Subject: Plug-in main contact for our 12 kV breaker trucks

Hello,

We build withdrawable 12 kV, 630 A circuit breakers. Each has six contact arms, and each arm needs a tulip contact that plugs onto a fixed stud in the panel when the truck is racked in. We need 60,000 contacts a year. They are plugged with the breaker open, so they carry current but never switch it.

The stud is 35 mm across and enters the contact's mouth by 15 to 25 mm, up to 0.8 mm off the arm's axis. The arm is already tooled. It ends in a 35 mm seat, 12 mm long, between a square 44 mm shoulder and a 36.5 mm bead with a rounded front and a 30 degree rear flank. The contact sits in an epoxy spout, which leaves room for 85 mm diameter and 65 mm length. It may weigh 320 g.

Our fitters push the contact onto the arm by hand, with 350 N at most, and replace it on site with hand tools. Racking in may take 700 N per contact. The contact must stay on the arm against a 300 N pull, and survive a 100 N sideways shove in handling.

It must carry 630 A at 50 Hz in 40 °C indoor air, losing no more than 10 W, and withstand 20 kA for 4 s with a 50 kA peak. The panel is tested to IEC 62271-200 with 75 kV impulse. We expect 500 rackings, with grease renewed at service.

You make pressed electrical contacts, so we assume bench assembly with simple jigs. Please keep to two new blanking dies.

Regards,
Switchgear purchasing

---

**What the stud, the arm and the fault ask for**

The contact bridges two 35 mm cylinders that are never quite in line. It needs many points that each find their own seat, pressed hard enough to keep the loss under 10 W, which at 630 A means 25 micro-ohms. I aim for about 50 N a point. The same force sets the racking thrust, the push onto the arm and the hold against pull-off, so the slopes must be chosen with it.

The free bore is 33 mm, so stud and seat each lift the contact surfaces by 1 mm. A stud 0.8 mm off centre then lifts one side by 1.8 mm and the other by 0.2 mm, and every point still bears. I allow 2 mm of lift.

**Separate springs, because copper is a poor one**

The simplest tulip is a slotted copper tube whose tongues are their own springs. In 65 mm of length a tongue can be about 45 mm long between arm and stud. At 8 mm wide it must be 2.65 mm thick to give 49 N at 1 mm, and is then stressed to 1.5 × 120,000 × 2.65 / 45² = 236 MPa. At 1.8 mm lift that becomes 424 MPa, and hard copper yields near 300. So copper carries the current and steel springs do the pressing.

Loose fingers stand round the axis, and garter springs in grooves on their backs pull them inward. On a hexagon, a spring of tension T presses each corner with T. Two springs at each end therefore give each finger of a pair about T.

One stronger spring per end is the alternative. Two straddle the contact point, so a tilted finger stays pressed, and if one breaks the other still gives about half the force.

**Twelve fingers in six pairs**

Six fingers 5 mm thick would hold the same copper with half the contact points. Point resistance falls only with the square root of force, so the contact resistance rises by a factor of 1.4. I estimate 20 micro-ohms in all for twelve fingers, about 2.4 of it in the webs. Six fingers would come to about 27, or nearly 11 W. Twelve fingers of 2.5 mm strip it is, in pairs at 60 degrees.

The webs are 9 mm deep: 12 × 9 × 2.5 = 270 mm², or 2.3 A/mm². At a spring groove 7.3 mm remain, or 2.9 A/mm². In the fault the webs carry 74 A/mm² and heat by (74×10⁶)² × 2.1×10⁻⁸ × 4 / 3.45×10⁶ = 133 K. Strip of 1.5 mm would heat by about 370 K and soften. Strip of 4 mm would bring the contact to about 380 g, over the limit.

**Slopes at the two ends**

The stud meets a 35 degree slope and runs onto a crown of 4.5 mm radius, 9 mm below the tips. Even at 15 mm entry it passes the crown by 6 mm. The thrust is 12 × 49 × tan(35° + 5.7°) = 506 N with friction of 0.1, and 615 N at 0.2.

Friction on the smooth seat holds only 12 × 49 × 0.1 = 59 N, so this thrust needs a stop. Each heel has a square sole over the lower ring, and the ring lies on the arm's shoulder. The path is straight compression from sole to ring to shoulder. Rivet heads and finger feet stay outside the 44 mm shoulder.

At the arm the bead spreads the heels on a 15 degree ramp, while each finger rocks about the upper ring. That tilt steepens the ramp to about 18.5 degrees. Taking 50 N a heel, the push is 12 × 50 × tan(18.5° + 5.7°) = 270 N greased, and about 344 N at friction 0.2. The heels then drop onto the seat. Pulling off with the stud in, the bead's 30 degree flank resists with 12 × 49 × tan 30° = 339 N before any friction.

Two flat crowns side by side would touch a round stud at their shared seam, on sheared corners. Crown and heel are therefore coined to a 6 mm radius across the thickness, which moves each contact point about 0.9 mm away from the seam.

**A cage that guides but carries hardly any current**

Two identical rings, 35 mm apart on three posts, hold the pairs in slots 5.4 mm wide. The slot floors, 22.5 mm from the axis, stop the fingers and set the free bore. The slots are open at the rim, so fingers go in from outside.

A heel over the lower ring and a lug under the upper one, each with 0.4 mm of end play, keep the cage from sliding off either way. At 2 mm lift about 1.5 mm of the lug still lies under the ring. The springs stand 0.8 mm clear of the rings, so the cage stops on the heels and never on the coils.

A one-piece slotted sleeve would do the same work but need six long slots cut in each of 60,000 sleeves. Two flat rings come from one die.

Rings and springs are closed loops round one phase, so magnetic steel would heat. The cage is stainless steel 304 and the springs are stainless steel 316.

**Springs soft enough for the lift**

Each millimetre of lift stretches a garter by 6 mm, so it must be long and soft. Wire of 1.2 mm in a 6 mm coil with 116 turns gives 70,000 × 1.2⁴ / (8 × 4.8³ × 116) = 1.41 N/mm. Stretched from 173 to 202 mm it pulls 41 N, and 49 N with stud and arm in place.

The end loops are highly stressed. They bend at 2.1 mm radius, less than the coil's 2.4, which shortens the lever. Their stress is about 820 MPa on the stud and 960 MPa as the heels pass over the bead, against roughly 1,500 MPa for hard-drawn 316 wire. Opening the lower springs over a ring's rim at assembly is worse, at 68 N and about 1,140 MPa, so the loops must be checked for permanent set.

**How each piece is made at this volume**

- **Fingers, 720,000 a year:** blanked from hard copper strip, coined, tumbled and silver plated to a nominal 8 microns. This asks for one thickness and rounded corners.
- **Rings, 120,000:** pierced and blanked in a progressive die. The narrowest web is 3 mm, twice the thickness.
- **Posts, 180,000:** turned from soft 5 mm bar, with both ends alike.
- **Springs, 240,000:** coiled straight and looped in one run on a wire former, then stress relieved.

Strip, bar, wire and contact grease are bought in; there are no bought fasteners.

**Assembly from the cage outward**

1. Stand three posts in the lower ring, add the upper ring with its slots in line, and rivet the six ends.
2. Push the fingers in from outside, pair by pair, in a jig.
3. Link each spring slack into a ring, pinch its loops shut and open it over a cone into its grooves. The two inner springs go first, with neighbouring joints staggered.
4. Pass a gauge stud, measure the resistance, and grease.

**Check against the request**

- **60,000 a year with two blanking dies:** met, one for fingers and one for rings. Coining the fingers needs a press tool besides.
- **Diameter 85 mm:** met. It is 71.4 over the springs at rest and within about 75 with the stud 0.8 off centre.
- **Length 65 mm:** met, 57.5.
- **Mass 320 g:** met, about 280 (fingers 160, springs 60, cage 60).
- **Arm seat, shoulder and bead:** met. The heels end 10.8 mm above the shoulder, inside the 12 mm seat, and the bead clears the lower ring by 1.25 mm all round.
- **Stud entry 15 to 25 mm:** met. The ring bore of 39 leaves 2 mm all round when centred. If the cage shifts, its slot floors meet the fingers before the bore meets the stud.
- **Stud 0.8 mm off centre:** met, with 0.2 mm of lift left on the far side. Beyond 1 mm the far pair can rest on its slot floor and lose contact force unless the contact tilts.
- **Racking thrust 700 N:** met, 506 to 615.
- **Push onto the arm 350 N:** met greased, 270. Friction of 0.2 would bring it to 344, so the heels must not go on dry.
- **Hold 300 N:** met with the stud in, 339 without friction. With the stud out, the heads rest on the cage and each heel presses with only about 38 N. That gives 12 × 38 × tan 30° = 263 N, or 328 N with friction of 0.1, so this case is to be tested; below 300 N the springs must be stronger.
- **Sideways shove 100 N:** to be tested. Three posts share it, with 181 MPa in the 3.2 mm necks against about 200 MPa yield, and the rings' 3 mm webs bend with them; the margin is small. If two webs share a post's end moment of 583 N·mm, each sees 292 / (3 × 1.5² / 6) = 259 MPa and yields, so the rings must be thicker unless a frame calculation clears them.
- **630 A in 40 °C air, loss 10 W:** to be tested; I estimate 8 W.
- **20 kA for 4 s, 50 kA peak:** to be tested. The grooves are the webs' hot spot, with a rise of about 200 K if no heat flows away. By my resistance estimate each contact point drops 50,000 × 8.8×10⁻⁶ = 0.44 V at the peak, and silver melts near 0.37 V. Welding must be worked out before release. If it takes more contact force, the slopes at stud and arm must be gentler to stay within 700 and 350 N.
- **75 kV impulse:** to be tested in the panel. The contact has no insulation of its own, and its edges are rounded.
- **500 rackings:** to be tested, for silver wear and for relaxation in the spring loops.
- **Service with hand tools:** to be tried on an arm. The contact is levered over the bead with its springs on, against 330 N or more greased, with tools under the lower ring's rim, which overhangs the shoulder by 10 mm. The cage is riveted, so a worn contact is replaced whole.

Two limits come with the layout. The contact has no depth stop, so the racking drive sets the entry. It also suits only an arm with a square shoulder. The drawn spring wire's permeability should be measured on the first batch.

design.py (build123d, millimetres) builds the pieces and their assembly, and ends with product, the parts list, where each made piece names the folder of its shop programs. Its other words: bodies: what moves as one, the first standing still; joins: how the copies of a body hold; joints: a tree, each at 0 in the pose drawn; after: joints that move first; holds_by: the pair that keeps a setting, or hand, or load; flexible: thin and springy; stops: copies that meet at the end of a range; order: each copy with the way it comes from, and how far; show: about six seconds of the product at work; set: formed after fitting; bends: pressed aside as the other moves; part_of: the larger machine; in_place: wound, tied or threaded where it sits; yearly: how many are made in a year; spec: the ratings, loads, sizes and flows of such a product; turn: leaves its place by turning; tools: tool points with their payload.

FILE: design.py
"""Bundled tulip contact, 12 kV, 630 A: twelve fingers in six pairs on a riveted cage, under four garter springs."""
from itertools import accumulate, pairwise
from math import atan, degrees, pi, radians, sqrt, tan

from build123d import *

STUD_D = 35  # standard fixed contact for a tulip 35
# The contact arm ends in a spigot with a seat of STUD_D for the heels, between a square shoulder and a bead
ARM_D, ARM_SEAT_L = 44, 12  # the shoulder takes the racking thrust, from the heels' soles through the lower ring
ARM_BEAD_D = 36.5  # rounded in front; its 30 degree rear flank holds the heels as the stud leaves
LIFT = 1  # of a finger on the stud
MOST_LIFT = 2  # on a stud or an arm that enters off centre
PAIRS = 6

RING_D = 64.5
RING_BORE = 39
RING_T = 1.5
SLOT_FLOOR = 22.5  # from the axis: the fingers' stop, which sets the free bore
SLOT_PLAY = 0.4
SLOT_FLOOR_R = 0.35
SLOT_MOUTH_R = 0.8
END_PLAY = 0.4  # between a heel and the lower ring, and between a lug and the upper ring

POSTS = 3
POST_D = 5
POST_L = 35
POST_CIRCLE = 50
TENON_D, TENON_CHAMFER = 3, 0.5  # before riveting, which swells it to fill its hole
HOLE_D = 3.2
HEAD_D, HEAD_H, HEAD_R = 4.5, 1.5, 1  # riveted head

FINGER_T = 2.5
FINGER_L = 57.5
FINGER_BACK = 31.5  # from the axis
CROWN_R = 4.5
LEAD_IN = 35  # degrees: the slope on which the stud lifts the finger
TIP_R = 4
CHIN_Z = 44
CHIN_R = 1.3
HEEL_Z = 13
HEEL_R = 1.5  # holds behind the arm's bead
HEEL_LEAD_IN = 15  # degrees: the slope on which the bead lifts the finger
FOOT_H = 2.2
LUG_L, LUG_TIP_H, LUG_ROOT_H = 3.5, 2.5, 4.5  # hooks under the upper ring, about which the finger rocks onto the arm
CORNER_R = 1.25
EDGE_R = 0.5
FACE_R = 6  # coined across crown and heel, so that stud and arm bear on the face and clear its corners
COIN_DEPTH = 0.05  # at the middle of the face
GROOVE_R = 3.1
GROOVE_FLOOR = 29.8  # from the axis; the springs press here, and are drawn 0.3 into it
GROOVE_PITCH = 8.5

WIRE_D = 1.2
COIL_D = 6
FREE_L = 173  # 1.41 N/mm; stretched round the fingers it pulls 41 N, on the stud 49 N
SPRING_GAP = 2 * END_PLAY  # over a ring, so that the cage stops on the heels and never on the coils
CORNER_COILS, SIDE_COILS, END_COILS = 12, 8, 2
HOOK_R = 2.1  # smaller than the coil, which lowers the loop's bending stress
HOOK_BEND_R = 1.8
HOOK_ARC = 200  # pinched shut after linking, so that the other loop cannot pass the tip
HOOK_PLAY = 0.02
GARTER_FLATS, GARTER_R = 62, 20  # a fitted spring's centre line is a rounded hexagon
HOOK_ANGLES = (210, 330, 150, 210)  # from the bottom up; every joint lies midway between two pairs

CROWN = STUD_D / 2 - LIFT
BEAD_LIFT = ARM_BEAD_D / 2 - CROWN
RING_Z = [FOOT_H, FOOT_H + RING_T + POST_L]
SOLE_Z, LUG_Z = RING_Z[0] + RING_T + END_PLAY, RING_Z[1] - END_PLAY
RAMP_Z = SOLE_Z + BEAD_LIFT / tan(radians(HEEL_LEAD_IN))
PIVOT_Z = RING_Z[1] + RING_T
HEEL_ARM = PIVOT_Z - (HEEL_Z - HEEL_R)
SPRING_Z = [z + RING_T + SPRING_GAP + COIL_D / 2 + up for z in RING_Z for up in (0, GROOVE_PITCH)]
COIL_R = (COIL_D - WIRE_D) / 2
HOOK_SIDE = sqrt(HOOK_R ** 2 - HOOK_BEND_R ** 2)
HOOK_L = HOOK_BEND_R + HOOK_R - (WIRE_D + HOOK_PLAY) / 2
SIDE_L = (GARTER_FLATS - 2 * GARTER_R) * tan(pi / PAIRS)
CORNER_L = 2 * pi * GARTER_R / PAIRS
END_L = SIDE_L / 2 - HOOK_L
END_RUN, CORNER_RUN, SIDE_RUN = (END_COILS, END_L), (CORNER_COILS, CORNER_L), (SIDE_COILS, SIDE_L)
RUNS = [END_RUN, *[CORNER_RUN, SIDE_RUN] * (PAIRS - 1), CORNER_RUN, END_RUN]
FITTED_L = PAIRS * (SIDE_L + CORNER_L)
COILS = sum(coils for coils, _ in RUNS)
PAIR_PLACES = PolarLocations(0, PAIRS).locations
POST_PLACES = PolarLocations(POST_CIRCLE / 2, POSTS, start_angle=180 / PAIRS).locations


def finger_blank():
    """The flat outline: x runs outward from the contact's axis, y along it."""
    slope, crown_x, lug_x = tan(radians(LEAD_IN)), CROWN - COIN_DEPTH, SLOT_FLOOR - LUG_L
    chin_x = crown_x + CROWN_R - CROWN_R / tan(radians(45 - LEAD_IN / 2))
    corners = [
        (SLOT_FLOOR, 0, EDGE_R), (FINGER_BACK, 0, EDGE_R), (FINGER_BACK, FINGER_L, EDGE_R),  # foot and back
        (chin_x + (FINGER_L - CHIN_Z) * slope, FINGER_L, TIP_R), (chin_x, CHIN_Z, CROWN_R), (SLOT_FLOOR, CHIN_Z, CHIN_R),  # head
        (SLOT_FLOOR, LUG_Z, EDGE_R), (lug_x, LUG_Z, EDGE_R), (lug_x, LUG_Z - LUG_TIP_H, CORNER_R),  # lug
        (SLOT_FLOOR, LUG_Z - LUG_ROOT_H, CORNER_R), (SLOT_FLOOR, HEEL_Z, EDGE_R),  # web
        (crown_x, HEEL_Z, HEEL_R), (crown_x, RAMP_Z, CROWN_R),  # heel
        (crown_x + BEAD_LIFT, SOLE_Z, CORNER_R), (SLOT_FLOOR, SOLE_Z, EDGE_R)]  # sole
    with BuildSketch() as outline:
        with BuildLine():
            FilletPolyline([c[:2] for c in corners], radius=[c[2] for c in corners], close=True)
        make_face()
        with Locations([(GROOVE_FLOOR + GROOVE_R, z) for z in SPRING_Z]):
            Circle(GROOVE_R, mode=Mode.SUBTRACT)
        lips = outline.vertices().group_by(Axis.X)[-1].sort_by(Axis.Y)[1:-1]
        fillet(lips, EDGE_R)
    return outline.face()


def make_finger():
    """The blank on edge, with its two contact faces coined."""
    blank = Plane.XZ * finger_blank()
    with BuildPart() as finger:
        extrude(blank, amount=FINGER_T / 2, both=True)
        for low, high in ((CHIN_Z, FINGER_L), (SOLE_Z, HEEL_Z)):
            edges = blank.edges().filter_by_position(Axis.Z, low + EDGE_R / 2, high - EDGE_R / 2)
            path = Wire(edges.filter_by_position(Axis.X, 0, SLOT_FLOOR + TIP_R))
            with BuildSketch(Plane(path @ 0, x_dir=(0, 0, (low + high) / 2 - (path @ 0).Z), z_dir=path % 0)):
                Rectangle(FINGER_T / 2, 1.5 * FINGER_T)
                with Locations((COIN_DEPTH + FACE_R, 0)):
                    Circle(FACE_R, mode=Mode.SUBTRACT)
            sweep(path=path, mode=Mode.SUBTRACT)
    return finger.part


def make_ring():
    with BuildPart() as ring:
        with BuildSketch() as outline:
            Circle(RING_D / 2)
            with PolarLocations(SLOT_FLOOR, PAIRS):
                Rectangle(RING_D / 2, 2 * FINGER_T + SLOT_PLAY, align=(Align.MIN, Align.CENTER), mode=Mode.SUBTRACT)
            fillet(outline.vertices().group_by(SortBy.DISTANCE)[-1], SLOT_MOUTH_R)
            fillet(outline.vertices().group_by(SortBy.DISTANCE)[0], SLOT_FLOOR_R)
            Circle(RING_BORE / 2, mode=Mode.SUBTRACT)
            with Locations(POST_PLACES):
                Circle(HOLE_D / 2, mode=Mode.SUBTRACT)
        extrude(amount=RING_T)
    return ring.part


def make_post():
    """As riveted, about its middle."""
    with BuildPart() as post:
        Cylinder(POST_D / 2, POST_L)
        Cylinder(HOLE_D / 2, POST_L + 2 * RING_T)
        with Locations([(0, 0, end * (POST_L / 2 + RING_T + HEAD_H / 2)) for end in (-1, 1)]):
            Cylinder(HEAD_D / 2, HEAD_H)
        rims = post.edges().filter_by(GeomType.CIRCLE).sort_by(Axis.Z)
        fillet([rims[0], rims[-1]], HEAD_R)
    return post.part


def half_coil(start, end, leaving, arriving):
    """Half a turn of the helix, as two tangent arcs."""
    chord, drift = end - start, leaving + arriving
    reach = chord.length ** 2 / (chord.dot(drift) + sqrt(chord.dot(drift) ** 2 + (4 - drift.length ** 2) * chord.length ** 2))
    crest = (start + end + (leaving - arriving) * reach) / 2
    return [Edge.make_tangent_arc(start, leaving, crest), Edge.make_tangent_arc(end, -arriving, crest)]


def make_spring():
    """An extension spring as fitted: stretched round the fingers, its crossed end loops linked on +x."""
    with BuildSketch() as garter:
        RegularPolygon(GARTER_FLATS / 2, PAIRS, major_radius=False, rotation=180 / PAIRS)
        fillet(garter.vertices(), GARTER_R)
    centre_line, up = garter.wire(), Vector(0, 0, 1)
    joint = centre_line.param_at_point((GARTER_FLATS / 2, 0, 0))
    half_pitches = [length / coils / 2 for coils, length in RUNS for _ in range(2 * coils)]
    half_turns = [(joint + along / FITTED_L) % 1 for along in accumulate(half_pitches, initial=HOOK_L)]
    sides = [COIL_R * (-1) ** i for i in range(len(half_turns))]
    sides[0] = sides[-1] = HOOK_SIDE
    points = [centre_line @ u + (centre_line % u).cross(up) * side for u, side in zip(half_turns, sides)]
    slope = FITTED_L / COILS / (8 * COIL_R)
    headings = [((centre_line % u) * slope - up * (-1) ** i).normalized() for i, u in enumerate(half_turns)]
    headings[0] = headings[-1] = -up
    with BuildPart() as spring:
        with BuildLine() as wire:
            for ends, ways in zip(pairwise(points), pairwise(headings)):
                add(half_coil(*ends, *ways))
            for i, way in ((0, -1), (-1, 1)):  # end loops
                ahead = (centre_line % half_turns[i]) * way
                root = points[i] + (ahead - up * way) * HOOK_BEND_R
                eye = centre_line @ half_turns[i] + ahead * HOOK_BEND_R
                tip = eye + (root - eye).rotate(Axis((0, 0, 0), (root - eye).cross(ahead)), HOOK_ARC)
                TangentArc(points[i], root, tangent=-up * way)
                TangentArc(root, tip, tangent=ahead)
        path = wire.wire()
        with BuildSketch(Plane(path @ 0, z_dir=path % 0)):
            Circle(WIRE_D / 2)
        sweep(path=path)
    return spring.part


if __name__ == "__main__":
    finger, ring, post, spring = make_finger(), make_ring(), make_post(), make_spring()
    assembly = Compound(children=[
        *[Pos(0, 0, z) * ring for z in RING_Z],  # Support ring
        *[place * Pos(0, 0, RING_Z[1] - POST_L / 2) * post for place in POST_PLACES],  # Spacer post
        *[place * Pos(0, side * FINGER_T / 2, 0) * finger for place in PAIR_PLACES for side in (-1, 1)],  # Contact finger
        *[Location((0, 0, z), angle) * spring for z, angle in zip(SPRING_Z, HOOK_ANGLES)],  # Garter spring
    ])

outward = {n: place.x_axis.direction for n, place in enumerate(PAIR_PLACES, 1)}
pairs = {n: [f"Contact finger-{2 * n - 1}", f"Contact finger-{2 * n}"] for n in outward}
posts = [f"Spacer post-{n + 1}" for n in range(POSTS)]
springs = [f"Garter spring-{n}" for n in (2, 3, 1, 4)]  # the inner two go on first
heads_out = degrees(atan((LIFT - MOST_LIFT) / HEEL_ARM))  # on the arm, with the stud off centre
heels_out = degrees(atan(MOST_LIFT / HEEL_ARM))  # with the arm off centre
room_to_rock = (RING_Z[0] - PIVOT_Z) * tan(radians(heads_out))  # only the head needs this lift first; the heel rocks out from rest


def pose(head, heel, seconds, off_centre=0):
    """All pairs lifted by so much at the upper ring and at the heel."""
    move = {}
    for n, way in outward.items():
        lift = head + off_centre * way.X
        move |= {f"lift {n}.slide": lift, f"lift {n}.turn": degrees(atan((heel - lift) / HEEL_ARM))}
    return {"move": move, "seconds": seconds}


product = {
    "name": "Bundled tulip contact, 12 kV, 630 A",
    "yearly": 60000,
    "part_of": "withdrawable circuit breaker",
    "pieces": {
        "Contact finger": {"folder": "finger", "material": "copper ETP", "finish": "silver"},
        "Support ring": {"folder": "ring", "material": "stainless steel 304", "finish": "stainless steel"},
        "Spacer post": {"folder": "post", "material": "stainless steel 304", "finish": "stainless steel", "set": True},
        "Garter spring": {"folder": "spring", "material": "stainless steel 316", "finish": "stainless steel", "flexible": True}},
    "bodies": {"cage": ["Support ring-1", "Support ring-2", *posts], **{f"pair {n}": pairs[n] for n in pairs}},
    "joins": [[copy, f"Support ring-{n}", "stake"] for copy in posts for n in (1, 2)],
    # Stud and arm lift either end of a pair off its slot floor; it has no fixed pivot, and only the springs limit its lift
    "joints": [{"name": f"lift {n}", "type": "turn-slide", "on": "cage", "moves": f"pair {n}",
                "at": list(way * SLOT_FLOOR + (0, 0, PIVOT_Z)), "axis": list(way), "about": [way.Y, -way.X, 0],
                "range": {"slide": [0, MOST_LIFT], "turn": [heads_out, heels_out]}, "after": {f"lift {n}.slide": room_to_rock},
                "holds_by": "load"} for n, way in outward.items()],
    "stops": [{"joint": f"lift {n}.{way}", "at": at, "between": [pairs[n][0], floor]}
              for n in pairs for way, at, floor in (("slide", 0, "Support ring-2"), ("turn", heads_out, "Support ring-1"))],
    # The fingers stretch the springs, 6 mm for each mm of lift, and the springs return them
    "bends": [[garter, copy] for garter in springs for n in pairs for copy in pairs[n]],
    "order": [{"put": ["Support ring-1"]},
              {"put": posts, "from": [0, 0, 1], "travel": 10},
              {"put": ["Support ring-2"], "from": [0, 0, 1], "travel": 10},
              *[{"put": [copy], "from": list(outward[n]), "travel": 20} for n in pairs for copy in pairs[n]],
              *[{"put": [garter], "in_place": "opened"} for garter in springs]],  # linked slack, then opened out over a cone
    "show": [pose(0, BEAD_LIFT, 1), pose(0, LIFT, 0.5),  # the heels ride over the arm's bead and drop onto its seat
             pose(LIFT, LIFT, 1.5, MOST_LIFT - LIFT), pose(LIFT, LIFT, 1),  # the stud enters off centre, and the contact centres on it
             pose(0, LIFT, 1), pose(0, 0, 1)],  # the stud leaves, then the arm
    "spec": {"mates": [["Contact finger-1", f"tulip {STUD_D}"],  # all twelve crowns grip the stud, 9 below the tips, and share the current
                       ["Contact finger-2", f"contact arm seat {STUD_D} x {ARM_SEAT_L} behind a bead of {ARM_BEAD_D}"],
                       ["Support ring-1", f"contact arm shoulder {ARM_D}"]],
             "swap": {"pull": [0, 0, 1], "grip": "Contact finger-1", "live": False, "tools": True},  # levered over the bead, springs on
             "loads": [{"on": "Contact finger-1", "newtons": 50, "way": [0, 0, -1]},  # a finger's share as the stud enters
                       {"on": "Support ring-2", "newtons": 100, "way": [1, 0, 0]}],  # a hand on the cage
             "volts": 12000, "amps": 630, "hz": 50, "ka": 20, "bil_kv": 75, "watts_lost": 8, "cooling": "AN", "ip": 0, "grams": 280},
}
